Plants that blow-mould 5-litre-class HDPE jerrycans on a two-station shuttle moulder still lift out the hot cans and tear off the flash by hand. They need a take-out and trimming cell that empties both moulds in turn, removes the tail, top and handle-eye flash, and sends finished cans upright to packing.

People walk past the front and both ends. Fitters change moulds from the front. Customers want one supplier, so the maker must be able to repair every moving axis from its own drawings and stock. The hall is dry and indoor, and runs three shifts.

The maker is a special-machinery builder with sawing, welding, sheet-metal, machining, printing and assembly shops. It buys in castings, mouldings, coatings, drives, pneumatics and electronics.

| Item | Target or limit |
|---|---|
| Volume | 20 cells a year |
| Can | 235 × 116 × 300 mm, 0.5 kg with flash |
| Tail flash | 160 wide, 40 deep, 6 mm thick, under the base |
| Top flash | 216 mm wide, up to 325 mm above the can's base |
| Mould centres | 1016 mm apart, 298 mm before the moulder's face |
| Can base in mould | 1215 mm above floor |
| Platens | 262 mm open, lower edge at 1167 mm |
| Moulder | 2460 mm long |
| Payload at the grip | 3 kg |
| Rate | one can per 10 s |
| Flash left standing | 2 mm at most |
| Can exit | 825 mm above floor, at least 4 cans buffered |
| Flash exit | one stream, at the moulder's right-hand end |
| Floor plan without the moulder | 5.2 × 3.4 m |
| Height | 2.6 m |
| Mass without moulder | 1200 kg |
| Supply | 400 V three-phase, 4 kW running; air at 7 bar |
| Safety | ISO 13855 distances, PL d |

# The design

**What the hot can allows**

A fresh can is soft and marks wherever it is gripped; only on the flash does a mark not matter. The tail under its base is the natural handle, so the gripper holds the tail from below and the tail comes off only after the can stands on a track. The order follows: take out, set down, pull the tail, punch top and eye, send on.

**Reaching two moulds and one track**

A linear carriage would need 508 + 940 = 1448 mm of travel to serve the far mould and the track. Its beam would run at least that far along the front, where the fitters stand. A six-axis arm midway between the moulds does the same from a stand under 1.2 m wide. With links of 480 and 520 mm it reaches 1000 mm to the wrist, and the track's first station needs 944 mm. Parked with the upper arm upright, its elbow axis is at 802 mm, below the platens.

A bought arm would be quicker to design, but its joints could not be repaired from our own drawings. We build the arm from one joint design in three sizes, round bought motors, strain wave gears, bearings and brakes.

The passage between moulds is tight. A can carried with its base at 835 mm has the edge of its top flash at 1160 mm, only 7 mm under the platens. Whether a can swaying on its tail keeps clear is to be tested. Below runs the scrap belt, with skirts up to about 350 mm. A 125 mm air lift in the tool settles this. Drawn in, it lets the wrist axis pass at 412 mm; without that stroke the axis would run at 287 mm, through the skirts. The front skirt has a 410 mm notch for the upper arm.

**Torque, joint by joint**

The tool weighs about 4 kg and the payload is 3 kg. Estimated masses are 5 kg for the upper arm, 6 for the elbow, 3 for the forearm and 4 for the wrist.

- J2 at the track: 9.81 × (5 × 0.22 + 6 × 0.43 + 3 × 0.69 + 11 × 0.94) = about 160 N m. The 550 W motor gives 196 N m continuously and 330 N m at peak through its 120:1 gear set, which makes 121:1 with the flexspline held. The brake holds 4.5 × 121 = 545 N m.
- J1 uses the same joint. It takes that 160 N m as tilt, a couple of 1.6 kN across its 100 mm mean bearing diameter.
- J3: 9.81 × (3 × 0.26 + 11 × 0.52) = 64 N m, without the elbow's own overhang, against 105 N m.
- J4: the load and most of the tool hang 250 mm aside, which makes about 16 N m against 39 N m.
- J5 and J6 have the same 39 N m. The flange stays close to upright in work, so gravity hardly loads J6. While J6 turns the tool aside in the swing between the moulds, J5 sees up to the same 16 N m.

Each joint's hub drives what is screwed to it by friction. On J1 and J2, twelve M6 screws at 14 N m give 11.7 kN each, so the joint slips at 12 × 11.7 kN × 0.15 × 31 mm = 650 N m, above what the brake can apply, if the preload lasts. On the upper arm's A356 it presses 11.7 kN / 44.3 mm² = 264 MPa under each head, above the alloy's yield, so hardened washers must be added there, and on J3 and J5, where the pressure is much the same. Counted only as a 66 mm round tube of 4.5 mm wall, the upper arm between its cups sees about 26 MPa at J2's peak.

**Four jobs on one straight track**

Six pairs of acetal pads on two bars step the cans along at 310 mm pitch. The third station pulls the tail, the next checks by photo eye that it is gone, and the fifth punches. All work while the arm is away.

The transfer weighs roughly 45 kg, so 300 N from its geared 400 W servo gives over 6 m/s², and a step takes about 0.7 s. About 36 kg of it hangs 255 mm to one side of its rails. That is about 90 N m, or 0.8 kN per guide block over the 56 mm rail spacing. The beam behind them is solid 80 × 40 bar.

The tail passes between two 36 mm rubber rollers with a 4 mm gap. Each has its own gearmotor; together they pull 2 × 2.5 N m / 0.018 m = 280 N. Whether that tears off every tail, and to within 2 mm, must be tried on warm cans.

**Keeping the nests shut against the punch**

A 76 mm cylinder at 6.8 bar pushes the punches with 3.08 kN. That force tries to open both nest halves. Their 80 mm cylinders hold 3.42 kN; 63 mm ones would give 2.1 kN and open. The punch acts 365 mm above the nest cylinders, so the rear carriage sees 1.13 kN m. Over a 115 mm block spacing on two rails that is 4.9 kN a block, against 25 kN static. But it also bends the 40 mm rails by up to 12 mrad between the carriages, so the nests gape by about 4 mm at the punch. Stiffer rails or a latch must be worked out before release.

The punch faces slope by 2°, about 9 mm across the 260 mm blade, so the flash parts from one end. The punches keep 1 mm clear of the pinch line. A plain edge across the narrow notch between neck and handle would stay 11 mm above the shoulder, and a sliver of 11 + 0.5 = 11.5 mm could stay standing there. The top punch therefore reaches into the notch with a tongue 10 mm long, 6.3 mm wide at its root and 1.7 mm at its tip. It is 20 mm deep in the direction of the stroke, so even the whole 3.08 kN at its tip would bend it with only 3080 × 10 / (6.3 × 20² / 6) = 73 MPa. Punched flash slides through a chute onto the scrap belt, which also catches the tails. A 0.75 kW roof blower is there to cool the hot flash, but nothing cools it yet: how much air the flash needs, and which way the ducts can go, have still to be worked out.

**Turning the cans toward packing**

A straight outfeed would make the cell well over 6 m long. The chain conveyor therefore leaves at right angles, 2.49 m between its wheels, and carries five cans. Each can swings lengthwise about the rubber noses of one guide, inside the flare of the other. That none tips or jams has yet to be proved.

**A cell without a fence**

Arm, tool and can, with its top flash, sweep 1000 + 915 = 1915 mm from the first axis. A fence outside that would have to be opened for every mould change. Two laser scanners watch the floor instead. With an estimated stopping time of 0.36 s, the distance is 1600 × 0.36 + 1160 + 100 = 1836 mm, so the field must reach 3751 mm. It is set to 3800, since 3750 would be 1 mm short. Its farthest point lies 1452 + 3800 = 5252 mm from the front scanner, which sees 5.5 m. The trimmer itself has polycarbonate panes and two doors with coded switches. The tube frame round the moulds has no panels and counts for nothing in this sum.

**Making twenty a year**

- Arm housings and links are sand-cast A356 with cored insides, then bored at the mouths. Moulding dies would not pay at this number. The links need 1.5° of draft and even walls.
- Joint cases, hubs and shafts are turned, since nearly every fit is round.
- Nests follow the can's shape and are sintered PA12, without tooling. So are the arm's caps.
- The punches are milled from 7075.
- The trimmer frame is welded 80 mm steel tube. Weld distortion is answered by drilling the holes for deck, track and transfer beam afterwards, from one datum, and by peel shims under the deck.
- The trimmer's guards are slotted aluminium profile, sawn and screwed.

A common 20 mm steel base under arm and trimmer, 3 × 1 m, would add 470 kg and break the mass limit. The arm's stand is cleated to the moulder instead, which also keeps the taught points on the moulds.

**Lines, assembly and service**

Power, CAN and one 4 mm air line run through the hollow joints, so no line hangs outside the arm before the tool. Conduit loops serve punch and transfer.

The trimmer frame comes first, then scrap conveyor, cabinet, deck, track, transfer, outfeed, blower and the trimmer's guards. The arm arrives on its stand, is docked and gets its tool. The tube frame round the moulds is hung on the moulder last. Joints are built aside and screwed in whole. Their encoder rings pull off to reach brake and gear.

**Check against the brief**

| Target | Verdict |
|---|---|
| 3 kg payload | Met on the cans' path: 160 of 196 N m at J2. Stretched flat with the tool in line, J2 needs about 200 N m, so that pose is for short moves only |
| 10 s per can | To be tested. A tour from one mould past the other to the track adds up to 8.7 s, without the way back or time for settling |
| 2 mm flash | To be tested. 1 mm punch offset plus 0.5 mm nest play gives 1.5 mm along the line, the notch between neck and handle included, and 1.4 + 0.5 = 1.9 mm in its corners, the rails' bending not counted. The top punch must be tried on warm cans before release |
| Exit at 825 mm, 4 cans | Met: 825 mm, 5 cans |
| Flash exit | Met: the belt ends about 370 mm past the moulder's right end |
| Floor plan, height | Met by the machine: about 4.65 × 3.0 m, and 2.30 m without the blower's ducts. Open for the scanners' field, which reaches 3.8 m from the arm's axis: whoever walks or packs there stops the cell. The buyer must say whether the aisles can lie outside it; if not, fences must be added |
| 1200 kg | Estimated below 1000 kg; to be weighed |
| 4 kW running | To be tested. Motor ratings total 3.6 kW, and the arm should average far below its share |
| Front access | To be tested. No panel is in the way, but with the arm parked aside the moulds must still pass over the tube frame's sill at 446 mm and the scrap belt |
| Own repair | Met for the arm's joints, whose catalogue parts we keep in stock. The other axes run on bought cylinders and gearmotors, which are replaced whole, so we keep a spare of each type in stock too |
| Three shifts | Not shown. At 8640 cans a day, the life of gears, guides, cylinders and cast links has still to be worked out |
| ISO 13855, PL d | Missed, since the scanners don't see two places where someone can stand (see below). The distance isn't sure: the field reaches 3800 mm, and 3751 mm is needed, which leaves only 0.03 s for error in the estimated stopping time. It must be enlarged if the measured stopping time asks for it. PL d is to be calculated and tested |

Still open: the scanners miss the floor under the scrap belt, a strip between the arm's stand and the trimmer, and a wedge behind the trimmer, so restarting needs a manual reset from outside the field. That doesn't protect someone who stands there unseen, so further scanners must watch the strip and the wedge before any cell is released. Their places, fields, inputs and cables have still to be worked out. Someone standing on the belt would still be above the beams, so the restart also needs a second button, on the belt's front rail near its head. It must be pressed first, from where one looks along the belt below the platens, and at most 20 s before the reset. Whether a stopped arm can hide someone there is to be tested. Operator panel and doors lie inside the field and can be used only with the cell at rest. The arm's joint limits are in software, without hard stops; these or safety-rated limits must be added before release. The model doesn't have the further scanners, the blower's ducts, the hardened washers, the nests' stiffer rails or latch, or hard stops in the arm yet.

design.py (build123d, millimetres) builds the pieces and their assembly, and ends with product, the parts list, where each made piece names the folder of its shop programs. Its other words: bodies: what moves as one, the first standing still; joins: how the copies of a body hold; joints: a tree, each at 0 in the pose drawn; stops: copies that meet at the end of a range; couples: gears, screws, belts and cables; cables: drawn only; order: each copy with the way it comes from, and how far; show: about six seconds of the product at work; yearly: how many are made in a year; spec: the ratings, loads, sizes and flows of such a product; drives: what moves each axis; tools: tool points with their payload. Part 1 of 6:

FILE: design.py
"""Take-out and trimming cell for a two-station blow moulder: six-axis arm, transfer, trimmer, conveyors and guards."""

import functools
import math
from bisect import bisect
from collections import defaultdict
from contextlib import contextmanager
from itertools import accumulate
from typing import NamedTuple

from build123d import *


# ---------------------------------------------------------------- main sizes
# The origin lies on the floor under the arm's first axis.
FLOW_Y = 250  # the line of the moulds, the track and the scrap belt
TRACK_Z = 825  # cans stand at this height
MOULD_X = 508
STATION_PITCH = 310
INFEED_X = -940
PUNCH_X = INFEED_X - 4 * STATION_PITCH
OUTFEED_X = INFEED_X - 6 * STATION_PITCH

BASE_Z = 60
SHOULDER_HEIGHT, UPPER_ARM, FOREARM, WRIST = 262, 480, 520, 180
ELBOW_ANGLE = 105  # from the stretched arm
SEAM = {1: 232, 2: 102, 3: 82, 4: 170, 5: 70, 6: 163}  # each joint's output face, from its housing's centre
GAP = 1  # between a joint and the link that it turns

CAN_L, CAN_W, CAN_H, CAN_BODY, CAN_SHOULDER, CAN_R = 235, 116, 300, 215, 240, 22
TAIL_T, TAIL_H = 6, 40
PROFILE, SLOT, SLOT_LIP, SLOT_DEPTH, CORE_BORE = 40, 10, 4.3, 12, 6.8  # slotted profile, 40 series

# ISO 4762 screws, put in with medium threadlocker: pitch, head diameter, key size, clearance hole, counterbore
METRIC = {3: (0.5, 5.5, 2.5, 3.4, 6), 4: (0.7, 7, 3, 4.5, 7.5), 5: (0.8, 8.5, 4, 5.5, 9.5), 6: (1, 10, 5, 6.6, 11),
          8: (1.25, 13, 6, 9, 14), 10: (1.5, 16, 8, 11, 17.5), 12: (1.75, 18, 10, 13.5, 20), 16: (2, 24, 14, 17.5, 26),
          20: (2.5, 30, 17, 22, 33), 24: (3, 36, 19, 25, 40)}
SCREW_LENGTHS = (5, 6, 8, 10, 12, 14, 16, 18, 20, 22, 25, 30, 35, 40, 45, 50, 55, 60, 65, 70, 80, 90, 100, 110, 120, 130)
LEAD_IN = 0.4
EDGE_BREAK = 0.25  # on cut edges that a hand meets
BOND = 0.04  # play of a bonded seat
GRINDING_STOCK = 0.2  # on a diameter
PILOT_PLAY, CASE_PLAY = 0.04, 0.12  # in a turned or bored seat; in a large milled one
PRESS = 0.01
AIR_BAR = 6.8
ACCESS_D = 14  # passes an M8 head

UP, DOWN, RIGHT, LEFT, BACK, FRONT = (Vector(v) for v in ((0, 0, 1), (0, 0, -1), (1, 0, 0), (-1, 0, 0), (0, 1, 0), (0, -1, 0)))
ON_FACE = (Align.CENTER, Align.CENTER, Align.MIN)
UNDER_FACE = (Align.CENTER, Align.CENTER, Align.MAX)
SIDES = (-1, 1)
SIDE_NAME, HAND = {-1: "front", 1: "rear"}, {-1: "left", 1: "right"}

ALU, HARD_ALU, EXTRUDED, CAST = "aluminium 6061-T6", "aluminium 7075-T6", "aluminium 6063-T6", "aluminium A356"
STEEL, SHEET, STAINLESS, SHAFT_STEEL = "mild steel S235", "steel DC01", "stainless steel 304", "steel C45"
BRIGHT, WHITE, YELLOW, GREY, BROWN = "aluminium", "#e6e8ea paint", "#d9ae1a paint", "#8e9494 paint", "#6b665a paint"
BLACK, DARK = "black plastic", "#3a3e40 paint"

# ---------------------------------------------------------------- the parts list
PIECES = {}
PLACES = defaultdict(list)
HOLES = defaultdict(list)
BODY_OF = {}
JOINS, JOINTS, DRIVES, COUPLES, STOPS, CABLES = [], [], [], [], [], []
ORDER = []
BENCHES = [ORDER]


class Drilling(NamedTuple):
    """A hole for a screw or pin, in its piece's coordinates."""
    at: tuple
    along: tuple
    d: float
    depth: float
    tap: int = 0
    tap_depth: float = 0
    counterbore: float = 0
    sunk: float = 0
    countersink: float = 0
    reamed: bool = False


def piece(describe):
    """Enters a make_ function in the parts list. The piece gets the holes of the screws and pins that the layout puts into it."""
    def register(blank):
        def named(*size):
            name = " ".join([blank.__name__[5:].replace("_", " ").capitalize(), *map(str, size)])
            PIECES.setdefault(name, describe(name, *size))
            return name

        @functools.cache
        @functools.wraps(blank)
        def make(*size):
            with BuildPart() as part:
                add(blank(*size))
                if holes := HOLES[named(*size)]:
                    add([hole_shape(hole) for hole in holes], mode=Mode.SUBTRACT)
            return part.part

        make.named, make.blank = named, blank
        return make
    return register


def made(material, finish=BRIGHT):
    return piece(lambda name, *size: {"folder": name.lower().replace(" ", "_"), "material": material, "finish": finish})


def bought(what, finish="steel", grams=None, **more):
    def describe(name, *size):
        mass = grams[str(size[0])] if isinstance(grams, dict) else grams
        return {"bought": what.format(*size), "finish": finish, **({"grams": mass} if mass else {}), **more}
    return piece(describe)


def thread(m, z0, z1, male=True):
    return {"male": male, "d": m, "pitch": METRIC[m][0], "from": [0, 0, z0], "to": [0, 0, z1]}


# ---------------------------------------------------------------- sketches and plain shapes
def half_section(*corners):
    """Half the section of a round piece, from corners (diameter, z) or (diameter, z, chamfer)."""
    spots = [Vector(c[0] / 2, c[1]) for c in corners]
    points = []
    for k, corner in enumerate(corners):
        neighbours = (spots[k - 1], spots[(k + 1) % len(spots)])
        points += [spots[k] + (n - spots[k]).normalized() * corner[2] for n in neighbours] if len(corner) > 2 else [spots[k]]
    with BuildSketch(Plane.XZ) as section:
        with BuildLine():
            Polyline(points, close=True)
        make_face()
    return section.sketch


def outline(*corners):
    """A flat outline from corners (x, y) or (x, y, radius)."""
    with BuildSketch() as sketch:
        with BuildLine():
            Polyline([c[:2] for c in corners], close=True)
        make_face()
        for x, y, radius in (c for c in corners if len(c) > 2):
            fillet(sketch.vertices().sort_by_distance((x, y, 0))[0], radius)
    return sketch.sketch


def turned(*corners):
    with BuildPart() as part:
        revolve(half_section(*corners), Axis.Z)
    return part.part


def ring(bore, d, z0, z1):
    return turned((bore, z0), (d, z0), (d, z1), (bore, z1))


def round_bar(d, length):
    with BuildPart() as part:
        Cylinder(d / 2, length, align=ON_FACE)
    return part.part


def bar(length, width, height):
    with BuildPart() as part:
        Box(length, width, height, align=ON_FACE)
    return part.part


def plate(thickness, *corners):
    with BuildPart() as part:
        extrude(outline(*corners), thickness, dir=UP)
    return part.part


def seat(d, depth):
    """The room of a bored seat that opens at z = 0, with its lead-in."""
    return turned((0, 0), (d + 2 * LEAD_IN, 0), (d, LEAD_IN), (d, depth), (0, depth))


BOX_FLANGE = 3


def flanged_box(length, width, height):
    """The case of a bought unit, with a mounting flange at both ends."""
    with BuildPart() as case:
        Box(length, width, height, align=ON_FACE)
        chamfer(case.edges().group_by(Axis.Z)[-1], 2)
        Box(length + 20, width, BOX_FLANGE, align=ON_FACE)
    return case.part


def fin_gaps(d, count, z0, z1):
    """The gaps between a motor's cooling fins."""
    with BuildPart() as gaps:
        with BuildSketch(Plane.XY.offset(z0)):
            with PolarLocations(d / 2, count, 180 / count):
                Rectangle(16, 8)
        extrude(amount=z1 - z0)
    return gaps.part


def flatted(d, flat):
    """A round section with a flat on its +x side."""
    with BuildSketch() as section:
        Circle(d / 2)
        with Locations((d - flat, 0)):
            Rectangle(d, d, mode=Mode.SUBTRACT)
    return section.sketch


def belt_loop(width, thickness, *wheels):
    """A closed belt from z = 0 round wheels (x, y, radius), which it passes counter-clockwise; a negative radius bears on its back."""
    # The teeth of bought belts, chains, pulleys and sprockets are left off
    def track(out):
        circles, runs = [(Vector(x, y), r + out) for x, y, r in wheels], []
        for (a, ra), (b, rb) in zip(circles, circles[1:] + circles[:1]):
            normal = (b - a).normalized().rotate(Axis.Z, -math.degrees(math.acos((ra - rb) / (b - a).length)))
            runs.append((a + normal * ra, b + normal * rb))
        with BuildSketch() as inside:
            with BuildLine():
                for (start, end), (following, _) in zip(runs, runs[1:] + runs[:1]):
                    Line(start, end)
                    TangentArc(end, following, tangent=end - start)
            make_face()
        return inside.sketch

    with BuildPart() as belt:
        extrude(track(thickness), width, dir=UP)
        extrude(track(0), width, dir=UP, mode=Mode.SUBTRACT)
    return belt.part


def rims_broken(shape, ends=Plane.XY):
    """A sawn length deburred round its square ends, or a flat blank round both faces."""
    with BuildPart() as part:
        add(shape)
        chamfer(part.faces().filter_by(ends).edges(), EDGE_BREAK)
    return part.part


def square_tube(size, wall, length, mitres=(0, 0)):
    """Square tube along z. A mitre cuts through the end of the centre line and rises toward +x."""
    with BuildPart() as tube:
        with BuildSketch(Plane.XY.offset(-size)):
            RectangleRounded(size, size, 2 * wall)
            RectangleRounded(size - 2 * wall, size - 2 * wall, wall, mode=Mode.SUBTRACT)
        extrude(amount=length + 2 * size)
        for z, mitre, keep in zip((0, length), mitres, (Keep.TOP, Keep.BOTTOM)):
            split(bisect_by=Plane((0, 0, z), z_dir=UP.rotate(Axis.Y, -mitre)), keep=keep)
    return tube.part if all(mitres) else rims_broken(tube.part)


def angle_bar(width, height, wall, length):
    return plate(length, (0, 0), (width, 0), (width, wall), (wall, wall), (wall, height), (0, height))


def slot_places(size):
    cells = size // PROFILE
    return [PROFILE * (k - (cells - 1) / 2) for k in range(cells)]


def profile_section(width, height):
    """Outline, screw ports and hollows of a slotted profile."""
    half_slot = [(SLOT / 2, 0), (SLOT / 2, SLOT_LIP), (10, SLOT_LIP), (10, 7), (5, SLOT_DEPTH)]
    slot = [(-u, v) for u, v in half_slot] + half_slot[::-1]
    rim = []
    for quarter, (side, across) in enumerate(((width, height), (height, width)) * 2):
        edge = [(-side / 2 + 2, 0), *((s + u, v) for s in slot_places(side) for u, v in slot), (side / 2 - 2, 0)]
        rim += [complex(u, v - across / 2) * 1j ** quarter for u, v in edge]
    ports = [(x, y) for x in slot_places(width) for y in slot_places(height)]
    hollows = [grid(22, 22)] if width > PROFILE else []
    return [(p.real, p.imag) for p in rim], ports, hollows


def profile(length, width=PROFILE, height=PROFILE):
    rim, ports, hollows = profile_section(width, height)
    with BuildPart() as part:
        with BuildSketch():
            Polygon(*rim, align=None)
            with Locations(*ports):
                Circle(CORE_BORE / 2, mode=Mode.SUBTRACT)
            for hollow in hollows:
                Polygon(*hollow, align=None, mode=Mode.SUBTRACT)
        extrude(amount=length)
    return part.part


class Fold(NamedTuple):
    """Sheet with parallel bends: the corners of its middle line in x and y, and its length along z."""
    thickness: float
    radius: float
    length: float
    line: tuple


def folded(fold):
    with BuildPart() as sheet:
        with BuildSketch():
            with BuildLine():
                FilletPolyline(*fold.line, radius=fold.radius + fold.thickness / 2)
            trace(line_width=fold.thickness)
        extrude(amount=fold.length, dir=UP)
    return sheet.part


def deburred(fold):
    """A folded sheet with its cut edges broken: both ends, and the free edge of the first and the last flange."""
    with BuildPart() as sheet:
        add(folded(fold))
        low, lengthwise, high = sheet.edges().group_by(Axis.Z)
        free = [edge for x, y in (fold.line[0], fold.line[-1]) for edge in lengthwise.sort_by_distance((x, y, 0))[:2]]
        chamfer([*low, *high, *free], EDGE_BREAK)
    return sheet.part


@functools.cache
def drill_shape(d, depth, tap, tap_depth, counterbore, sunk, countersink, reamed):
    mouth = [(d, 0)]
    if tap:
        mouth = [(tap, 0), (tap, tap_depth), (d, tap_depth)]
    elif sunk:
        mouth = [(counterbore, 0), (counterbore, sunk), (d, sunk)]
    elif countersink:
        mouth = [(countersink, 0), (d, (countersink - d) / 2)]
    return turned((0, 0), *mouth, (d, depth), (0, depth + 0.3 * d))


def hole_shape(hole):
    return Plane(hole.at, z_dir=hole.along).location * drill_shape(*hole[2:])


# ---------------------------------------------------------------- placing and fastening
def at(x, y, z, up=UP, along=None):
    """A place: where a piece's origin lies, and where its z and x axes point. On an upright face its y axis points up."""
    return Plane((x, y, z), x_dir=along or (RIGHT if abs(up.Z) > 0.9 else UP.cross(up)), z_dir=up).location


def point(place, x=0, y=0, z=0):
    return (place * Pos(x, y, z)).position


def heading(place, x=0, y=0, z=1):
    return point(place, x, y, z) - place.position


def listed(vector):
    return [round(v, 5) + 0.0 for v in vector]


def grid(dx, dy, x=0, y=0):
    return [(x + sx * dx / 2, y + sy * dy / 2) for sx, sy in ((-1, -1), (1, -1), (1, 1), (-1, 1))]


def pair(dx, dy, x=0, y=0):
    return [(x + s * dx / 2, y + s * dy / 2) for s in SIDES]


def circle(d, count, first=0):
    angles = [math.radians(first + 360 * k / count) for k in range(count)]
    return [(d / 2 * math.cos(a), d / 2 * math.sin(a)) for a in angles]


def place_of(copy):
    name, _, number = copy.rpartition("-")
    return PLACES[name][int(number) - 1]


def copy_of(what, place, body):
    name = what if isinstance(what, str) else what.named()
    PLACES[name].append(place)
    copy = f"{name}-{len(PLACES[name])}"
    BODY_OF[copy] = body
    return copy


def step(copies, way, travel, *via):
    """The copies come in from that way; via: further moves, from there outward."""
    route = {"path": [listed(move) for move in (way * travel, *via)]} if via else {"from": listed(way), "travel": travel}
    BENCHES[-1].append({"put": list(copies), **route})


def put(what, place, body="frame", way=None, travel=60, **joins):
    """Places a copy, which comes from its own +z side unless a way is given. weld=copy and the like join it."""
    copy = copy_of(what, place, body)
    step([copy], way or heading(place), travel)
    for kind, others in joins.items():
        JOINS.extend([copy, other, kind] for other in ([others] if isinstance(others, str) else others))
    return copy


def put_unit(place, *parts, way=None, travel=60):
    """Places the parts (piece, body) of one bought unit in one step."""
    copies = [copy_of(what, place, body) for what, body in parts]
    step(copies, way or heading(place), travel)
    return copies


def wind(what, place):
    """Places a belt or chain, which is laid round its wheels and closed there."""
    copy = copy_of(what, place, "frame")
    BENCHES[-1].append({"put": [copy], "in_place": "wound"})
    return copy


@contextmanager
def group(name, way, travel, *via):
    """What is put within is built aside, and then brought in as one."""
    BENCHES.append([])
    yield
    steps = BENCHES.pop()
    BENCHES[-1].append({"group": name, "steps": steps})
    step(["@" + name], way, travel, *via)


def drill(copy, mouth, d, depth, **kind):
    """A hole in the copy's piece, from a place toward that place's -z."""
    local = place_of(copy).inverse() * mouth
    hole = Drilling(tuple(round(v, 3) + 0.0 for v in local.position), tuple(listed(-heading(local))), d, round(depth, 2), **kind)
    holes = HOLES[copy.rpartition("-")[0]]
    if not any(math.dist(hole.at, h.at) < 0.01 and h.d == d for h in holes):
        holes.append(hole)


def tap(copy, mouth, m, engaged):
    pitch = METRIC[m][0]
    drill(copy, mouth, round(m - pitch + 0.01, 1), engaged + 4.5 * pitch, tap=m, tap_depth=round(engaged + 2.5 * pitch, 2))


def screws(m, through, into, face, spots, grip, sunk=0, engaged=None, nut=None, via=(), tapped=0):
    """Socket screws at spots on a face of "into", through copies that are together "grip" thick. nut: "slot", "clinch" or "insert"."""
    _, _, _, clearance, counterbore = METRIC[m]
    through = [through] if isinstance(through, str) else through
    deepest = engaged or (SLOT_DEPTH - 0.5 if nut == "slot" else 2.2 * m)
    length = max(n for n in SCREW_LENGTHS if n <= grip - sunk + deepest + 0.01)
    way, copies = heading(face), []
    for x, y in spots:
        spot = face * Pos(x, y)
        for k, copy in enumerate(through):
            seat = {"counterbore": counterbore, "sunk": sunk} if sunk and not k else {}
            drill(copy, spot * Pos(0, 0, grip), clearance, grip, **seat)
        if nut == "slot":
            hammer = copy_of(make_slot_nut.named(f"M{m}"), at(*spot.position, way, heading(place_of(into))), BODY_OF[into])
            step_before(through, {"put": [hammer], "from": listed(way), "travel": 20,
                                  "turn": {"at": listed(spot.position), "axis": listed(way), "angle": 90}}, into)
        elif nut == "clinch":
            drill(into, spot, CLINCH_HOLE, CABINET_T)
            clinch = copy_of(make_clinch_nut, spot * Pos(0, 0, -CABINET_T) * Rot(180, 0, 0), BODY_OF[into])
            step_before(through, {"put": [clinch], "from": listed(-way), "travel": 20}, into)
            JOINS.append([clinch, into, "press"])
        elif not nut:
            tap(into, spot, m, tapped or length - grip + sunk)
        copies.append(copy_of(make_screw.named(f"M{m}x{length}"), spot * Pos(0, 0, grip - sunk), BODY_OF[into]))
    step(copies, way, length + sunk + 5, *via)
    return copies


def step_before(covering, new, host):
    """Nuts go into their host just before the copies that cover them are put, or else as the last step so far."""
    def holds(entry, copies):
        return any(c in entry.get("put", ()) for c in copies) or any(holds(e, copies) for e in entry.get("steps", ()))

    for steps in reversed(BENCHES):
        if found := [k for k, entry in enumerate(steps) if holds(entry, [host])]:
            covered = [k for k, entry in enumerate(steps) if k > found[0] and holds(entry, covering)]
            return steps.insert(covered[0] if covered else len(steps), new)


def mount(what, place, onto, m, spots, grip, way=None, travel=60, **kind):
    """Puts a piece with its z = 0 face on a copy and screws it there."""
    copy = put(what, place, BODY_OF[onto], way, travel)
    screws(m, copy, onto, place, spots, grip, **kind)
    return copy


def end_screw(through, into, end, grip=PROFILE, sunk=SLOT_DEPTH):
    """Draws a profile's end against a post by a screw into its core. end: 0 or the profile's length."""
    screws(8, through, into, place_of(into) * (Pos(0, 0, end) if end else Rot(180, 0, 0)), [(0, 0)], grip, sunk, engaged=20)


def wall_screws(tube, into, face, spots, size, wall, engaged, shims=()):
    """Screws that bear on a tube's far wall, and go in through holes in its near one."""
    packing = SHIM_T * len(shims)
    for spot in spots:
        drill(tube, face * Pos(*spot, size + packing), ACCESS_D, wall + 2, countersink=ACCESS_D + 2 * EDGE_BREAK)
    screws(8, [tube, *shims], into, face, spots, wall + packing, engaged=engaged, via=[heading(face) * size])


def set_screw(hub, place, m, flat, outside):
    """A set screw that bears on a shaft's flat or key. place lies on the shaft's axis."""
    length = max(n for n in SCREW_LENGTHS if n <= min(outside - flat, 3 * m))
    radial = place * Rot(0, 90, 0)
    drill(hub, radial * Pos(0, 0, outside), m - METRIC[m][0], outside - flat, tap=m, tap_depth=outside - flat - 0.01)
    put(make_set_screw.named(f"M{m}x{length}"), radial * Pos(0, 0, flat + length), BODY_OF[hub], travel=outside + 5)


def hinge(name, on, moves, place, **more):
    JOINTS.append({"name": name, "type": "hinge", "on": on, "moves": moves, "at": listed(place.position), "axis": listed(heading(place)), **more})


def slide(name, on, moves, place, way, travel, **more):
    JOINTS.append({"name": name, "type": "slide", "on": on, "moves": moves, "at": listed(place.position), "axis": listed(way), "range": list(travel), **more})


def drive(joint, by, rated, peak, speed, brake=False):
    DRIVES.append({"joint": joint, "by": list(by), "rated": rated, "peak": peak, "speed": speed, "brake": brake})


def thrust(bore, rod=0):
    return math.floor(AIR_BAR / 10 * math.pi / 4 * (bore ** 2 - rod ** 2))


def air_slide(name, by, way, stroke, newtons, speed):
    """A slide that an air cylinder drives from one of its end stops to the other."""
    slide(name, BODY_OF[by[0]], BODY_OF[by[1]], place_of(by[0]), way, (0, stroke))
    drive(name, by, newtons, newtons, speed)
    STOPS.extend({"joint": name, "at": end, "between": list(by)} for end in (0, stroke))


def lay(body, corners, radius, place=Location()):
    """Cable points along straight runs between corners, which are rounded."""
    spots = [point(place, *c) for c in corners]
    ways = [(b - a).normalized() for a, b in zip(spots, spots[1:])]
    points = [(spots[0], ways[0])]
    for corner, before, after in zip(spots[1:], ways, ways[1:]):
        half = math.radians(before.get_angle(after)) / 2
        reach, bulge = radius * math.tan(half), radius / math.cos(half) - radius
        points += [(corner - before * reach, before), (corner + (after - before).normalized() * bulge, (before + after).normalized()),
                   (corner + after * reach, after)]
    points.append((spots[-1], ways[-1]))
    return [[body, listed(p), listed(w)] for k, (p, w) in enumerate(points) if not k or (p - points[k - 1][0]).length > 0.3]


def cable(d, finish, *runs):
    CABLES.append({"d": d, "finish": finish, "through": [p for run in runs for p in run]})


# ---------------------------------------------------------------- standard parts
CLINCH_HOLE, INSERT_D, INSERT_L = 6.4, 7, 12
THIN_NUTS = {5: (8, 2.7), 12: (18, 6), 16: (24, 8), 20: (30, 10), 24: (36, 12)}  # across flats, height
BEARINGS = {"6002": (15, 32, 9, 20.4), "6004": (20, 42, 12, 27), "6803": (17, 26, 5, 19.9), "6804": (20, 32, 7, 23.8),
            "6805": (25, 37, 7, 28.8)}  # bore, outside, width, inner ring


@bought("ISO4762 {}")
def make_screw(size):
    m, length = map(int, size[1:].split("x"))
    _, head, key, _, _ = METRIC[m]
    with BuildPart() as screw:
        revolve(half_section((0, -length), (m, -length, min(0.12 * m, 0.6)), (m, 0), (head, 0), (head, m, 0.1 * m), (0, m)), Axis.Z)
        with BuildSketch(Plane.XY.offset(m)):
            RegularPolygon(key / 2, 6, major_radius=False)
        extrude(amount=-0.55 * m, mode=Mode.SUBTRACT)
    return screw.part


@bought("ISO10642 M5x16", "zinc steel")
def make_countersunk_screw():
    with BuildPart() as screw:
        revolve(half_section((0, -16), (5, -16, 0.6), (5, -3.1), (11.2, 0), (0, 0)), Axis.Z)
        with BuildSketch():
            RegularPolygon(1.5, 6, major_radius=False)
        extrude(amount=-2, mode=Mode.SUBTRACT)
    return screw.part


@bought("ISO4026 {}")
def make_set_screw(size):
    m, length = map(int, size[1:].split("x"))
    with BuildPart() as screw:
        revolve(half_section((0, -length), (m, -length, min(0.12 * m, 0.6)), (m, 0), (0, 0)), Axis.Z)
        with BuildSketch():
            RegularPolygon(m / 4, 6, major_radius=False)
        extrude(amount=-0.4 * m, mode=Mode.SUBTRACT)
    return screw.part


@bought("ISO4035 {}", "zinc steel")
def make_lock_nut(size):
    flats, height = THIN_NUTS[int(size[1:])]
    with BuildPart() as nut:
        with BuildSketch():
            RegularPolygon(flats / 2, 6, major_radius=False)
            Circle(int(size[1:]) / 2, mode=Mode.SUBTRACT)
        extrude(amount=height)
    return nut.part


@bought("ISO2338 {}")
def make_dowel(size):
    d, length = map(int, size.split("x"))
    return turned((0, 0), (d, 0, d / 10), (d, length, d / 10), (0, length))


KEYS = {14: (5, 5, 3, 20), 18: (6, 6, 3.5, 40), 20: (6, 6, 3.5, 25), 25: (8, 7, 4, 56)}  # DIN 6885, by shaft: width, height, seat's depth, length


def key_top(d):
    _, height, depth, _ = KEYS[d]
    return d / 2 - depth + height


def key_shape(d, z=0):
    """The key of a shaft along z, on its +x side."""
    width, height, depth, length = KEYS[d]
    with BuildPart() as key:
        with BuildSketch(Plane.YZ.offset(d / 2 - depth)):
            with Locations((0, z)):
                SlotOverall(length, width, rotation=90)
        extrude(amount=height)
    return key.part


def keyed_bore(d):
    with BuildSketch() as bore:
        Circle(d / 2)
        Rectangle(key_top(d) + 0.3, KEYS[d][0] + 0.02, align=(Align.MIN, Align.CENTER))
    return bore.sketch


def keyed_shaft(section, keys):
    with BuildPart() as shaft:
        revolve(section, Axis.Z)
        add([key_shape(d, z) for d, z in keys.items()], mode=Mode.SUBTRACT)
    return shaft.part


@piece(lambda name, d: {"bought": "parallel key DIN 6885 A {0} x {1} x {3}".format(*KEYS[d]), "finish": "steel", "material": SHAFT_STEEL})
def make_shaft_key(d):
    return key_shape(d)


def put_key(shaft, d, z):
    place = place_of(shaft) * Pos(0, 0, z)
    put(make_shaft_key.named(d), place, BODY_OF[shaft], heading(place, 1, 0, 0), 10, press=shaft)


SHIM_W, SHIM_T = 25, 2  # peeled to suit the welded frame


@bought("laminated peel shim 25 x 80, from 4 mm down", "stainless steel", material=STAINLESS)
def make_shim():
    return bar(SHIM_W, 2 * PROFILE, SHIM_T)


@bought("hammer nut {} for a 10 mm slot", "zinc steel", 4)
def make_slot_nut(size):
    with BuildPart() as nut:
        with BuildSketch(Plane.XY.offset(-SLOT_LIP)):
            Circle(8)
            Rectangle(SLOT - 0.2, 16, mode=Mode.INTERSECT)
        extrude(amount=-4)
        with Locations((0, 0, -SLOT_LIP)):
            Cylinder(SLOT / 2 - 0.1, 3, align=ON_FACE)
        Cylinder(int(size[1:]) / 2, 30, mode=Mode.SUBTRACT)
    return nut.part


@bought("CLINCH M5")
def make_clinch_nut():
    return turned((5, -0.9), (CLINCH_HOLE, -0.9), (CLINCH_HOLE, 0), (8.7, 0), (8.7, 2), (5, 2))


@bought("INSERT M6x12", "brass")
def make_threaded_insert():
    return ring(6, INSERT_D, -INSERT_L, 0)


BUNG_D = 16


@bought("rubber blanking plug for a 16 mm hole", "#3a3a38 rubber", 2, material="rubber EPDM")
def make_blanking_plug():
    return turned((0, -4), (BUNG_D + 0.2, -4, 0.5), (BUNG_D + 0.2, 0), (BUNG_D + 4, 0), (BUNG_D + 4, 2, 1), (0, 2))


@bought("BEARING {}")
def make_bearing_inner(number):
    bore, _, width, race = BEARINGS[number]
    return ring(bore, race, 0, width)


@bought("BEARING {}")
def make_bearing_outer(number):
    _, d, width, race = BEARINGS[number]
    return turned((race + 0.4, 0), (d, 0, 0.3), (d, width, 0.3), (race + 0.4, width))


def put_bearing(number, place, housing, shaft, way=None, travel=40):
    return put_unit(place, (make_bearing_outer.named(number), housing), (make_bearing_inner.named(number), shaft), way=way, travel=travel)


# ---------------------------------------------------------------- the arm's joints, one design in three sizes
class JointSize:
    """Sizes of a joint. z runs from its output face into the housing; +x is the side on which its cables leave."""

    def __init__(self, **sizes):
        vars(self).update(sizes)
        self.journal, self.seat, self.bearing_w, self.race = BEARINGS[self.bearing]
        self.rated = min(self.gear_nm, math.floor(GEAR_EFFICIENCY * self.watts / math.radians(self.speed)))
        self.roller_end = self.clamp_t + self.roller_w
        self.case_z = self.clamp_t + 1.5  # the roller bearing stands proud of the case and centres the clamp ring
        self.flange_end = self.roller_end + 3
        self.gear_z = self.roller_end + 1 + self.hub_t
        self.bulkhead_z = self.gear_z + self.gear_l
        self.front_bearing_z = self.bulkhead_z + CUP_SPIGOT
        self.motor_z = self.bulkhead_z + self.bulkhead_t
        self.stator_z = self.motor_z + 1
        self.rotor_z = self.stator_z + (self.stator_l - self.rotor_l) / 2
        self.plate_z = self.stator_z + self.stator_l + 0.5
        self.case_end = self.plate_z + 2
        self.rear_bearing_z = self.plate_z + 1.5
        self.spring_z = self.rear_bearing_z + self.bearing_w
        self.brake_z = self.spring_z + 1
        self.mount_z = self.brake_z + self.brake_l
        self.output_ring_z = self.mount_z + MOUNT_T + HEAD_T + 0.4
        self.board_z = self.mount_z + POST_H
        self.board_top = self.board_z + BOARD_T
        self.motor_d, self.motor_circle = self.stator_d + 14, self.stator_d + 7
        self.disc_d = 2 * round(math.hypot(*self.board.lead)) - 9
        self.case_spots = circle(self.case_circle, self.case_screws, 180 / self.case_screws)
        self.dowel_spot, *self.link_spots = circle(self.link_circle, self.link_screws + 1)

    def __str__(self):
        return str(self.size)


class BoardSize(NamedTuple):
    name: str
    d: float
    bore: float
    flat: float
    post_circle: float
    encoder_d: float
    core_d: float  # of the bus's two power cores
    plug_r: float  # from the axis to the plug that the tube's cores go to
    bus_amps: float
    lead_d: float
    lead: tuple  # where the motor's lead passes end plate and brake

    def __str__(self):
        return self.name


GEAR_EFFICIENCY = 0.75  # a joint is rated at what its motor gives through the gear, up to the gear's mean load gear_nm
BRAKE_SCREW_ANGLES = (-130, -35, 15, 130)
BOARD_T, POST_H, STUD_H, MOUNT_T, HEAD_T, ENCODER_T, SHAFT_FLAT = 1.6, 11.4, 8, 4, 1.6, 2.5, 0.6
CUP_SPIGOT, CUP_SCREWS = 1, 12  # the flexsplines' screws hold 590, 315 and 135 N m, more than motors and brakes give
OUTER_NIP = 0.25  # the gap that makes the case's screws clamp the roller bearing's outer ring
INNER_NIP, HUB_SHIM_T = 0.03, 0.5  # the seal ring is shimmed to stand so far proud of the hub, within 0.01
DOWEL_PROUD = 4
# The links' M6, M5 and M4 screws are of class 12.9, and are tightened crosswise to 14, 8.5 and 4.5 N m.
ARM_BOARD = BoardSize("large", d=86, bore=22, flat=20, post_circle=64, encoder_d=44, core_d=3.2, plug_r=21.5, bus_amps=45, lead_d=3.5, lead=(27, 15))
WRIST_BOARD = BoardSize("small", d=67, bore=13, flat=14, post_circle=52, encoder_d=34, core_d=2.2, plug_r=15.5, bus_amps=15, lead_d=2.5, lead=(18, 12))
LARGE = JointSize(size=32, ratio=120, watts=550, gear_nm=216, peak=330, brake_nm=4.5, speed=120, d=140, pilot=118, clamp_t=7,
                  case_m=4, case_screws=12, case_circle=130, roller_bore=80, roller_d=120, roller_w=16, seal_bore=95, seal_d=105,
                  link_m=6, link_screws=12, link_circle=62, spigot=40, dowel=6, dowel_l=12, hub_t=7,
                  gear_d=110, gear_w=14, gear_l=44, gear_m=5, gear_screws=8, gear_circle=100, cup_d=84, boss_t=5, boss_m=6, boss_circle=66,
                  bulkhead_t=10, bearing="6805", tube_d=18, tube_wall=1.5,
                  stator_d=85, stator_l=27, rotor_d=56, rotor_bore=38, rotor_l=17, brake_l=16, board=ARM_BOARD)
MEDIUM = JointSize(size=25, ratio=100, watts=370, gear_nm=108, peak=150, brake_nm=3, speed=150, d=116, pilot=95, clamp_t=6,
                   case_m=4, case_screws=8, case_circle=105, roller_bore=60, roller_d=90, roller_w=13, seal_bore=70, seal_d=80,
                   link_m=5, link_screws=12, link_circle=47, spigot=32, dowel=6, dowel_l=12, hub_t=6,
                   gear_d=85, gear_w=10, gear_l=37, gear_m=4, gear_screws=6, gear_circle=76, cup_d=64, boss_t=4, boss_m=5, boss_circle=50,
                   bulkhead_t=9, bearing="6804", tube_d=15, tube_wall=1,
                   stator_d=69, stator_l=23, rotor_d=44, rotor_bore=30, rotor_l=13, brake_l=14, board=ARM_BOARD)
SMALL = JointSize(size=17, ratio=100, watts=180, gear_nm=39, peak=54, brake_nm=1.2, speed=180, d=86, pilot=69, clamp_t=5,
                  case_m=3, case_screws=8, case_circle=77, roller_bore=40, roller_d=65, roller_w=10, seal_bore=48, seal_d=56,
                  link_m=4, link_screws=10, link_circle=31, spigot=20, dowel=3, dowel_l=10, hub_t=5,
                  gear_d=60, gear_w=7, gear_l=32, gear_m=3, gear_screws=6, gear_circle=53, cup_d=44, boss_t=3, boss_m=4, boss_circle=34,
                  bulkhead_t=7, bearing="6803", tube_d=12, tube_wall=1,
                  stator_d=50, stator_l=17, rotor_d=32, rotor_bore=23, rotor_l=10, brake_l=12, board=WRIST_BOARD)


def by_size(large, medium, small):
    return {str(LARGE): large, str(MEDIUM): medium, str(SMALL): small}


@made(ALU)
def make_joint_case(j):
    """Seat of the output bearing, gear room, bulkhead and motor sleeve in one."""
    pilot, gear_room, lip, stator = j.pilot - CASE_PLAY, j.gear_d + 2, j.seat - 3, j.stator_d + BOND
    roller, seat, lip_z = j.roller_d - 2 * PRESS, j.seat - PRESS, j.front_bearing_z + j.bearing_w
    with BuildPart() as case:
        revolve(half_section(
            (roller, j.case_z, LEAD_IN), (j.d, j.case_z, LEAD_IN), (j.d, j.flange_end, LEAD_IN), (pilot, j.flange_end),
            (pilot, j.bulkhead_z + 4, 1), (j.motor_d, j.bulkhead_z + 4), (j.motor_d, j.case_end, LEAD_IN),
            (stator, j.case_end, LEAD_IN), (stator, j.stator_z), (stator - 3, j.stator_z), (stator - 3, j.motor_z),
            (lip, j.motor_z), (lip, lip_z), (seat, lip_z),
            (seat, j.bulkhead_z, 0.3), (gear_room, j.bulkhead_z), (gear_room, j.roller_end), (roller, j.roller_end)), Axis.Z)
    return case.part


@made(ALU, WHITE)
def make_clamp_ring(j):
    """Clamps the roller bearing's outer ring and carries the lip seal."""
    recess, rim_z = j.roller_d + PILOT_PLAY, j.case_z - OUTER_NIP
    with BuildPart() as clamp:
        revolve(half_section((j.seal_d, 0, LEAD_IN), (j.d, 0, LEAD_IN), (j.d, rim_z, LEAD_IN), (recess, rim_z, LEAD_IN),
                             (recess, j.clamp_t), (j.seal_d - 2, j.clamp_t), (j.seal_d - 2, 4), (j.seal_d, 4)), Axis.Z)
    return clamp.part


@made(STAINLESS, "stainless steel")
def make_seal_ring(j):
    """Is nipped against the roller bearing's inner ring as the link seats on the hub. The seal's lip runs on it."""
    bore, face_z, back_z = j.roller_bore + 0.06, -GAP - INNER_NIP, j.clamp_t - HUB_SHIM_T
    with BuildPart() as seal_ring:
        revolve(half_section((bore, face_z), (j.seal_bore, face_z, LEAD_IN), (j.seal_bore, back_z), (bore, back_z, LEAD_IN)), Axis.Z)
    return seal_ring.part


@made(HARD_ALU)
def make_output_hub(j):
    spigot, seat, pilot = j.spigot - PILOT_PLAY, j.roller_bore + PRESS, j.cup_d + 1 - PILOT_PLAY
    bore = j.tube_d - GRINDING_STOCK + BOND
    with BuildPart() as hub:
        revolve(half_section(
            (j.tube_d - 2 * j.tube_wall, -GAP - 3, 1), (spigot, -GAP - 3, LEAD_IN), (spigot, -GAP), (seat, -GAP, LEAD_IN),
            (seat, j.roller_end), (j.seal_bore, j.roller_end), (j.seal_bore, j.roller_end + 1), (j.gear_d, j.roller_end + 1), (j.gear_d, j.gear_z),
            (pilot, j.gear_z), (pilot, j.gear_z + 1.5, LEAD_IN), (bore, j.gear_z + 1.5, LEAD_IN), (bore, j.clamp_t),
            (j.tube_d - 2 * j.tube_wall, j.clamp_t)), Axis.Z)
    return hub.part


def rotor_flats(j):
    """Diameter, start and end of the flats that drive the wave generator and the brake disc."""
    return [(j.journal - 1 - BOND, j.gear_z + 2.5, j.gear_z + 2.5 + j.gear_w), (j.journal - 1 - BOND, j.brake_z + 1, j.mount_z + 3)]


def rotor_shaft_section(j):
    (end, front, cam_end), (_, disc_z, rear) = rotor_flats(j)
    bore, journal, shoulder, seat = j.tube_d + 1, j.journal + PRESS, j.race - 0.4, j.rotor_bore - BOND
    shoulder_z = j.front_bearing_z + j.bearing_w
    return half_section(
        (bore, front), (end, front, 0.3), (end, cam_end), (journal, cam_end, 0.2), (journal, shoulder_z), (shoulder, shoulder_z),
        (shoulder, j.rotor_z - 2), (seat + 3, j.rotor_z - 2), (seat + 3, j.rotor_z), (seat, j.rotor_z),
        (seat, j.rotor_z + j.rotor_l, LEAD_IN), (shoulder, j.rotor_z + j.rotor_l), (shoulder, j.rear_bearing_z),
        (journal, j.rear_bearing_z), (journal, disc_z, 0.2), (end, disc_z), (end, rear, 0.3), (bore, rear))


@made(SHAFT_STEEL, "steel")
def make_rotor_shaft(j):
    with BuildPart() as shaft:
        revolve(rotor_shaft_section(j), Axis.Z)
        for d, start, end in rotor_flats(j):
            with Locations((d - SHAFT_FLAT, 0, start)):
                Box(d, d, end - start, align=ON_FACE, mode=Mode.SUBTRACT)
    return shaft.part


def cable_tube_length(j):
    return j.output_ring_z + ENCODER_T - j.clamp_t


@made(STAINLESS, "stainless steel")
def make_cable_tube(j):
    """Keeps the cables off the fast shaft and brings the output's angle to the second encoder."""
    with BuildPart() as tube:
        with BuildSketch():
            Circle((j.tube_d - GRINDING_STOCK) / 2)
            Circle(j.tube_d / 2 - j.tube_wall, mode=Mode.SUBTRACT)
        extrude(amount=cable_tube_length(j))
    return tube.part


@made(ALU)
def make_motor_plate(j):
    pilot, seat, lip_z = j.stator_d, j.seat + 0.02, j.rear_bearing_z - 0.15  # the wave spring slides the rear bearing in its seat
    with BuildPart() as motor_plate:
        revolve(half_section((j.seat - 3, j.plate_z), (pilot, j.plate_z, LEAD_IN), (pilot, j.case_end), (j.motor_d, j.case_end),
                             (j.motor_d, j.brake_z), (seat, j.brake_z, LEAD_IN), (seat, lip_z), (j.seat - 3, lip_z)), Axis.Z)
    return motor_plate.part


def post_spots(b):
    return circle(b.post_circle, 3, 60)


@made("PA12", BLACK)
def make_board_mount(b):
    """Carries the encoders' read head and, on three posts, the drive board."""
    with BuildPart() as board_mount:
        with BuildSketch():
            Circle(b.post_circle / 2 + 4)
            Circle(b.encoder_d / 2 + 2, mode=Mode.SUBTRACT)
            with Locations((b.post_circle / 2, 0)):
                Rectangle(b.post_circle, 2 * b.lead[1] + 8, mode=Mode.SUBTRACT)
        extrude(amount=MOUNT_T)
        with Locations(*post_spots(b)):
            Cylinder(3.2, POST_H, align=ON_FACE)
            Cylinder(1.7, POST_H, align=ON_FACE, mode=Mode.SUBTRACT)
    return board_mount.part


@made("FR4", "green plastic")
def make_drive_board(b):
    with BuildPart() as board:
        with BuildSketch():
            Circle(b.d / 2)
            Circle(b.bore / 2, mode=Mode.SUBTRACT)
            with Locations((b.flat + b.d / 2, 0)):
                RectangleRounded(b.d, 2 * b.lead[1] + 10, 2, mode=Mode.SUBTRACT)
            with Locations(*post_spots(b)):
                Circle(1.6, mode=Mode.SUBTRACT)
            with Locations(*(circle(b.d, 1, angle)[0] for angle in LEAD_NOTCHES.values())):
                Circle(LEAD_NOTCH_R, mode=Mode.SUBTRACT)
            for kind, place in plug_places(b).values():
                for _, x, y, hole in PLUG_PINS.get(kind, ()):
                    with Locations(point(place, x, y)):
                        Circle(hole / 2, mode=Mode.SUBTRACT)
        extrude(amount=BOARD_T)
    return board.part


ROLLER = "crossed roller bearing {0.roller_bore} x {0.roller_d} x {0.roller_w}"
GEAR_SET = "strain wave reducer set, size {0.size}, {0.ratio}:1, hollow"
MOTOR = "frameless servo motor {0.stator_d} x {0.stator_l}, 48 V {0.watts} W"
BRAKE = "spring-applied brake {0.motor_d} x {0.brake_l}, {0.brake_nm} N m, 48 V 6 W"


@bought(ROLLER, grams=by_size(390, 170, 90))
def make_roller_bearing_outer(j):
    return ring((j.roller_bore + j.roller_d) / 2 + 0.2, j.roller_d, 0, j.roller_w)


@bought(ROLLER, grams=by_size(310, 130, 70))
def make_roller_bearing_inner(j):
    return ring(j.roller_bore, (j.roller_bore + j.roller_d) / 2, 0, j.roller_w)


@bought("precision shim pack {0.roller_bore} x {0.seal_bore}, 0.3 to 0.7 in steps of 0.01", "stainless steel", material=STAINLESS)
def make_hub_shim(j):
    return ring(j.roller_bore + 0.2, j.seal_bore, -HUB_SHIM_T, 0)


@bought("lip seal {0.seal_bore} x {0.seal_d} x 4", "black rubber", by_size(9, 7, 4), material="rubber NBR")
def make_lip_seal(j):
    return turned((j.seal_d, 0), (j.seal_d, 4), (j.seal_d - 2.5, 4), (j.seal_d - 2.5, 1.2), (j.seal_bore + 3, 1.2),
                  (j.seal_bore + 1.5, 3.5), (j.seal_bore - 0.3, 3), (j.seal_bore + 1.5, 0))


@bought(GEAR_SET, grams=by_size(420, 190, 70))
def make_circular_spline(j):
    return turned((j.cup_d + 1, 0, LEAD_IN), (j.gear_d, 0), (j.gear_d, j.gear_w), (j.cup_d + 0.2, j.gear_w), (j.cup_d + 0.2, 2), (j.cup_d + 1, 2))


@bought(GEAR_SET, grams=by_size(210, 100, 35))
def make_flexspline(j):
    """Its spigot centres in the seat of the front rotor bearing, and shuts that bearing in."""
    spigot, bore, floor = j.seat - PILOT_PLAY, j.seat - 4, j.gear_l - j.boss_t
    return turned((j.cup_d - 1.6, 2), (j.cup_d, 2), (j.cup_d, j.gear_l, 1), (spigot, j.gear_l), (spigot, j.gear_l + CUP_SPIGOT),
                  (bore, j.gear_l + CUP_SPIGOT), (bore, floor), (j.cup_d - 1.6, floor))


def keyed_disc(j, d, width, tighter=0):
    with BuildPart() as disc:
        Cylinder(d / 2, width, align=ON_FACE)
        extrude(flatted(j.journal - 1 - tighter, SHAFT_FLAT), width, mode=Mode.SUBTRACT)
        chamfer(disc.edges().filter_by(Plane.XY), 0.3)
    return disc.part


@bought(GEAR_SET, grams=by_size(260, 130, 45))
def make_wave_generator(j):
    return keyed_disc(j, j.cup_d - 1.8, j.gear_w)


@bought(MOTOR, "copper", by_size(470, 260, 95))
def make_stator(j):
    return turned((j.rotor_d + 1, 0), (j.stator_d, 0, LEAD_IN), (j.stator_d, j.stator_l), (j.rotor_d + 1, j.stator_l))


@bought(MOTOR, "blackened steel", by_size(150, 75, 30))
def make_rotor(j):
    return turned((j.rotor_bore, 0, LEAD_IN), (j.rotor_d, 0), (j.rotor_d, j.rotor_l), (j.rotor_bore, j.rotor_l))


@bought("wave spring for a {0.seat} mm bearing, 2.5 free, 1 fitted", grams=1, material="spring steel")
def make_wave_spring(j):
    return ring(j.seat - 4, j.seat - 0.6, 0, 1)


@bought(BRAKE, "blackened steel", by_size(560, 350, 180))
def make_brake(j):
    bore, room = j.journal + 5, j.disc_d + 1
    return turned((bore, 0), (j.motor_d, 0), (j.motor_d, j.brake_l), (bore, j.brake_l), (bore, 4.2), (room, 4.2), (room, 0.8), (bore, 0.8))


@bought(BRAKE, grams=by_size(40, 25, 12))
def make_brake_disc(j):
    """Floats on the shaft's flat, so that the springs clamp both its faces."""
    return keyed_disc(j, j.disc_d, 3)


@bought("collared silicone sleeve for a {0.board.lead_d} mm lead", "black rubber", 1, material="silicone")
def make_lead_sleeve(j):
    d, length = j.board.lead_d, j.mount_z - j.plate_z
    return turned((d + 0.1, -length), (d + 1, -length), (d + 1, 0), (d + 3, 0), (d + 3, 1), (d + 0.1, 1))


@bought("magnetic encoder ring {0.board.encoder_d} mm, motor side, press-on hub", "blackened steel", by_size(18, 20, 12))
def make_motor_encoder_ring(j):
    return keyed_disc(j, j.board.encoder_d, ENCODER_T, BOND + 2 * PRESS)


@bought("absolute magnetic encoder ring {0.board.encoder_d} mm, output side, press-on hub with a tolerance ring", "blackened steel", by_size(20, 22, 14))
def make_output_encoder_ring(j):
    """Is pulled off the tube to reach read head, brake and gear."""
    return ring(j.tube_d - GRINDING_STOCK - 4 * PRESS, j.board.encoder_d, 0, ENCODER_T)


@bought("double encoder read head for {0.encoder_d} mm rings, 3.3 V", "green plastic", 5)
def make_encoder_head(b):
    with BuildPart() as head:
        with BuildSketch():
            add(flatted(b.post_circle - 6.6, b.post_circle / 2 - 3.3 - b.flat))
            Circle(b.encoder_d / 2 - 7, mode=Mode.SUBTRACT)
        extrude(amount=HEAD_T)
    return head.part


@bought("hexagon standoff M3 x 8 with an 18 mm stud", "brass", 2, threads=[thread(3, 0, -18)])
def make_board_standoff():
    with BuildPart() as standoff:
        with BuildSketch():
            RegularPolygon(2.75, 6, major_radius=False)
        extrude(amount=STUD_H)
        Cylinder(1.5, 18, align=UNDER_FACE)
    return standoff.part


PLUG_H, MOTOR_PLUG_TURN, MOTOR_PITCH = 5.6, 8, 3.5
LEAD_NOTCHES, LEAD_NOTCH_R, SOCKET_INSET = {"brake": 80, "encoders": -86}, 2, 6  # the thin leads come up past the board's rim at these angles
# The bus's cores are threaded through the tubes with their crimped contacts on, 4 across, and these then latch into the plug's housing.
PLUGS = {"bus": (12, 14, "right-angle, with latching crimp contacts: two of 50 A and a CAN pair"), "motor": (12, 12, "MR30PW, three phases of 30 A"),
         "brake": (3, 4, "JST SH, 2 poles"), "encoders": (3, 9, "JST SH, 7 poles")}  # length, width, kind
PLUG_PINS = {"bus": (("+48V", -9, -3, 2.5), ("GND", -9, 3, 2.5), ("CANH", -4.5, -1.25, 0.9), ("CANL", -4.5, 1.25, 0.9)),
             "motor": (*((phase, -10, MOTOR_PITCH * (k - 1), 1.9) for k, phase in enumerate("UVW")),
                       *(("-", -5, s * 6.5, 1) for s in SIDES))}  # net, place from the mouth, hole


def plug_places(b):
    """Each plug's kind, and the place of its mouth on the board, with x pointing out of it."""
    return {"tube": ("bus", Rot(0, 0, 60) * Pos(-b.plug_r, 0)), "link": ("bus", Pos(b.flat + 1, -b.lead[1])),
            "motor": ("motor", Pos(*b.lead) * Rot(0, 0, -MOTOR_PLUG_TURN) * Pos(-3 * b.lead_d - 1, 0)),
            **{kind: (kind, Rot(0, 0, angle) * Pos(b.d / 2 - SOCKET_INSET, 0)) for kind, angle in LEAD_NOTCHES.items()}}


@piece(lambda name, kind: {"bought": f"keyed plug in its header, {PLUGS[kind][2]}", "finish": "#e0b820 plastic", "grams": 2 if kind in PLUG_PINS else 0.2})
def make_plug(kind):
    length, width, _ = PLUGS[kind]
    with BuildPart() as plug:
        Box(length, width, PLUG_H, align=(Align.MAX, Align.CENTER, Align.MIN))
        chamfer(plug.edges().filter_by(Axis.X).group_by(Axis.Y)[-1], length / 8)
    return plug.part


class ArmJoint(NamedTuple):
    size: JointSize
    place: Location
    hub: str
    standoffs: list
    case_body: str
    output_body: str

def put_joint(name, j, place, housing, output):
    """Builds a joint aside and screws it into its housing. output is the body that its hub turns with."""
    case_body, rotor_body, inward = BODY_OF[housing], name + " rotor", heading(place)

    def z(depth):
        return place * Pos(0, 0, depth)

    def facing_out(depth):
        return z(depth) * Rot(180, 0, 0)

    with group(name + " joint", -inward, j.board_top + 20):
        case = put(make_joint_case.named(j), place, case_body)
        front = put_bearing(j.bearing, z(j.front_bearing_z), case_body, rotor_body, -inward, 90)
        stator = put(make_stator.named(j), z(j.stator_z), case_body, glue=case)
        shaft = put(make_rotor_shaft.named(j), place, rotor_body, travel=120)
        rotor = put(make_rotor.named(j), z(j.rotor_z), rotor_body, glue=shaft)
        motor_plate = put(make_motor_plate.named(j), place, case_body)
        rear = put_bearing(j.bearing, z(j.rear_bearing_z), case_body, rotor_body)
        put(make_wave_spring.named(j), z(j.spring_z), case_body)
        brake, disc = copy_of(make_brake.named(j), z(j.brake_z), case_body), copy_of(make_brake_disc.named(j), z(j.brake_z + 1), rotor_body)
        step([brake, disc], inward, 40)
        screws(3, [brake, motor_plate], case, z(j.case_end), [circle(j.motor_circle, 1, a)[0] for a in BRAKE_SCREW_ANGLES],
               j.mount_z - j.case_end, sunk=3.5, engaged=7)
        for passed in (brake, motor_plate):
            drill(passed, z(j.mount_z) * Pos(*j.board.lead), j.board.lead_d + 1, j.mount_z - j.plate_z)
        put(make_lead_sleeve.named(j), z(j.mount_z) * Pos(*j.board.lead), case_body, press=brake)

        flexspline = put(make_flexspline.named(j), z(j.gear_z), case_body, -inward, 90)
        screws(j.boss_m, flexspline, case, facing_out(j.bulkhead_z), circle(j.boss_circle, CUP_SCREWS), j.boss_t, engaged=j.bulkhead_t)
        cam = put(make_wave_generator.named(j), z(j.gear_z + 2.5), rotor_body, -inward, glue=shaft)
        with group(name + " output", -inward, j.board_top + 10):
            hub = put(make_output_hub.named(j), place, output)
            spline = mount(make_circular_spline.named(j), z(j.gear_z), hub, j.gear_m, circle(j.gear_circle, j.gear_screws), j.gear_w,
                           engaged=j.hub_t)
            tube = put(make_cable_tube.named(j), z(j.clamp_t), output, glue=hub)
            pin = facing_out(-GAP) * Pos(*j.dowel_spot)
            drill(hub, pin, j.dowel, j.dowel_l - DOWEL_PROUD + 1, reamed=True)
            put(make_dowel.named(f"{j.dowel}x{j.dowel_l}"), pin * Pos(0, 0, DOWEL_PROUD - j.dowel_l), output, press=hub)
        outer, inner = put_unit(z(j.clamp_t), (make_roller_bearing_outer.named(j), case_body), (make_roller_bearing_inner.named(j), output), way=-inward)
        JOINS.extend([[front[0], case, "press"], [front[1], shaft, "press"], [rear[1], shaft, "press"],
                      [outer, case, "press"], [inner, hub, "press"]])

        put(make_motor_encoder_ring.named(j), z(j.mount_z + 0.5), rotor_body, press=shaft)
        board_mount = put(make_board_mount.named(j.board), z(j.mount_z), case_body)
        put(make_encoder_head.named(j.board), z(j.mount_z + MOUNT_T), case_body, glue=board_mount)
        put(make_output_encoder_ring.named(j), z(j.output_ring_z), output, press=tube)
        with group(name + " board", inward, 30):
            board = put(make_drive_board.named(j.board), z(j.board_z), case_body)
            for kind, spot in plug_places(j.board).values():
                put(make_plug.named(kind), z(j.board_top) * spot, case_body, solder=board)
        standoffs = [copy_of(make_board_standoff, z(j.board_top) * Pos(*spot), case_body) for spot in post_spots(j.board)]
        step(standoffs, inward, 30)
        for spot in post_spots(j.board):
            tap(brake, z(j.mount_z) * Pos(*spot), 3, 5)

    clamp = put(make_clamp_ring.named(j), place, case_body, -inward)
    screws(j.case_m, [clamp, case], housing, facing_out(j.flange_end), j.case_spots, j.flange_end, sunk=j.case_m + 0.2, engaged=2.2 * j.case_m)
    put(make_hub_shim.named(j), z(j.clamp_t), output, -inward)
    put(make_seal_ring.named(j), place, output, -inward)
    put(make_lip_seal.named(j), place, case_body, -inward, press=clamp)
    axis = next(joint for joint in JOINTS if joint["name"] == name)
    hinge(rotor_body, case_body, rotor_body, at(*z(j.rotor_z).position, Vector(axis["axis"]), heading(place, 1, 0, 0)))
    ratio, driven = (j.ratio + 1, spline) if axis["moves"] == output else (-j.ratio - 1, flexspline)
    COUPLES.append({"follows": rotor_body, "drive": name, "ratio": ratio, "between": [cam, driven], "unit": True})
    drive(name, (stator, rotor), j.rated, j.peak, j.speed, brake=True)
    return ArmJoint(j, place, hub, standoffs, case_body, output)


def screw_to_hub(joint, link, thickness, sunk=0, engaged=None):
    """A link sits on the hub's spigot, is clocked by its dowel and screwed down on the hub's face, which drives it by friction."""
    j, face = joint.size, joint.place * Pos(0, 0, -GAP) * Rot(180, 0, 0)
    drill(link, face * Pos(*j.dowel_spot) * Rot(180, 0, 0), j.dowel + 0.02, DOWEL_PROUD + 1, reamed=True)
    tapped = 2.25 * j.link_m
    screws(j.link_m, link, joint.hub, face, j.link_spots, thickness, sunk, engaged or tapped, tapped=tapped)


# ---------------------------------------------------------------- the arm's housings, links and caps
class Housing(NamedTuple):
    """An L-shaped housing for two joints: a barrel along y, closed by a slanted cap, and a branch along x. Rows are (place, radius)."""
    barrel_joint: JointSize
    branch_joint: JointSize
    barrel: tuple
    branch: tuple
    cap_y: float
    wall: float
    blend: float
    neck: float = 0  # the branch's end is turned down over this length, to run inside the base


CAP_TILT, CAP_WALL, MOUTH_L = 14, 2.5, 14
SHOULDER = Housing(LARGE, LARGE, cap_y=60, wall=6, blend=5, neck=31,
                   barrel=((LARGE.flange_end - SEAM[2], 71), (-35, 74), (5, 75), (45, 74), (78, 70), (93, 63), (98, 50)),
                   branch=((0, 68), (80, 69), (130, 73), (SEAM[1] - LARGE.flange_end, 74)))
ELBOW = Housing(MEDIUM, SMALL, cap_y=47, wall=5, blend=4,
                barrel=((MEDIUM.flange_end - SEAM[3], 58), (-25, 60), (5, 60), (35, 58), (58, 53), (70, 46), (74, 37)),
                branch=((0, 53), (60, 54), (110, 55), (SEAM[4] - SMALL.flange_end, 56)))
WRIST_HOUSING = Housing(SMALL, SMALL, cap_y=38, wall=4, blend=4,
                        barrel=((SMALL.flange_end - SEAM[5], 43), (-20, 45), (5, 46), (30, 45), (50, 42), (60, 37), (63, 29)),
                        branch=((0, 41), (45, 41), (95, 43), (SEAM[6] - SMALL.flange_end, 43)))


class Barrel(NamedTuple):
    """The end of a link: a cup whose floor is screwed to a joint's hub and whose mouth takes a cap."""
    joint: JointSize
    x: float
    face: float  # distance of the floor's outer face from the arm's middle plane
    length: float
    mouth_d: float
    floor: float
    wall: float

    def __str__(self):
        return str(self.joint)

    @property
    def bore(self):
        return self.mouth_d - 2 * self.wall

    @property
    def cap_spots(self):
        return circle(self.bore - 11, 3, 90)

    @property
    def place(self):
        return at(self.x, -self.face, 0, FRONT)


SHOULDER_END = Barrel(LARGE, 0, SEAM[2] + GAP, length=80, mouth_d=126, floor=9, wall=5)
ELBOW_END = Barrel(MEDIUM, UPPER_ARM, SEAM[3] + GAP, length=75, mouth_d=102, floor=8, wall=5)
WRIST_END = Barrel(SMALL, FOREARM, SEAM[5] + GAP, length=50, mouth_d=74, floor=7, wall=4)
LINK_WALL, CAP_H, DRAFT = 4.5, 8, 1.5
# Sections of the links: x along the link, y from and to, width, and fullness (2 is an ellipse)
UPPER_ARM_ROWS = ((10, -179, -108, 122, 3.5), (70, -180, -105, 128, 3.5), (140, -178, -100, 122, 3.5), (220, -173, -95, 114, 3.5),
                  (300, -168, -89, 109, 3.5), (380, -160, -84, 109, 3.5), (425, -156, -85, 106, 3.5), (472, -154, -88, 98, 3.5))
FOREARM_ROWS = ((SEAM[4] - SMALL.flange_end + GAP, -56, 56, 112, 2), (190, -59, 58, 117, 2), (235, -70, 44, 114, 2), (290, -88, 10, 99, 2),
                (350, -104, -26, 85, 2.2), (410, -115, -56, 77, 2.5), (465, -119, -73, 74, 2.7), (514, -118, -75, 69, 2.7))
COUPLING_D, COUPLING_T = 98, 14
BASE_D, BASE_TOP_D, BASE_H, BASE_FLOOR, BASE_FOOT, BASE_CIRCLE, BASE_POCKET = 182, 150, 86, 10, 14, 166, 40
BASE_POCKET_R, BASE_POCKET_CORNER, SOCKET_Z = 75.5, 12, 11
FLANGE_T = WRIST - SEAM[6] - GAP
FLANGE_CIRCLE, FLANGE_PILOT, FLANGE_REGISTER, FLANGE_FIT_L = 50, 31.5, 63, 6.5  # ISO 9409-1-50-4-M6: pilot H7, register h8
CARRIER_D, CARRIER_T, RING_SEAT = 70, 5, 3
TOOL_PORT_X = 113  # for a tool's cable; this tool takes its lines through the flange


def spun(rows, axis):
    """A smooth round body about the x or y axis through rows (place, radius)."""
    flip = (lambda p: p) if axis == Axis.X else (lambda p: p[::-1])
    with BuildPart() as body:
        with BuildSketch():
            with BuildLine():
                Spline(*map(flip, rows))
                Polyline(*map(flip, (rows[-1], (rows[-1][0], 0), (rows[0][0], 0), rows[0])))
            make_face()
        revolve(axis=axis)
    return body.part.rotate(axis, 180)


def cap_plane(h):
    return Plane((0, h.cap_y, 0), z_dir=BACK.rotate(Axis.Z, CAP_TILT))


@functools.cache
def housing_skin(h):
    """The housing's outside, with its cap."""
    with BuildPart() as skin:
        add(spun(h.barrel, Axis.Y))
        add(spun(h.branch, Axis.X))
        fillet(skin.edges(Select.NEW), h.blend)
    return skin.part
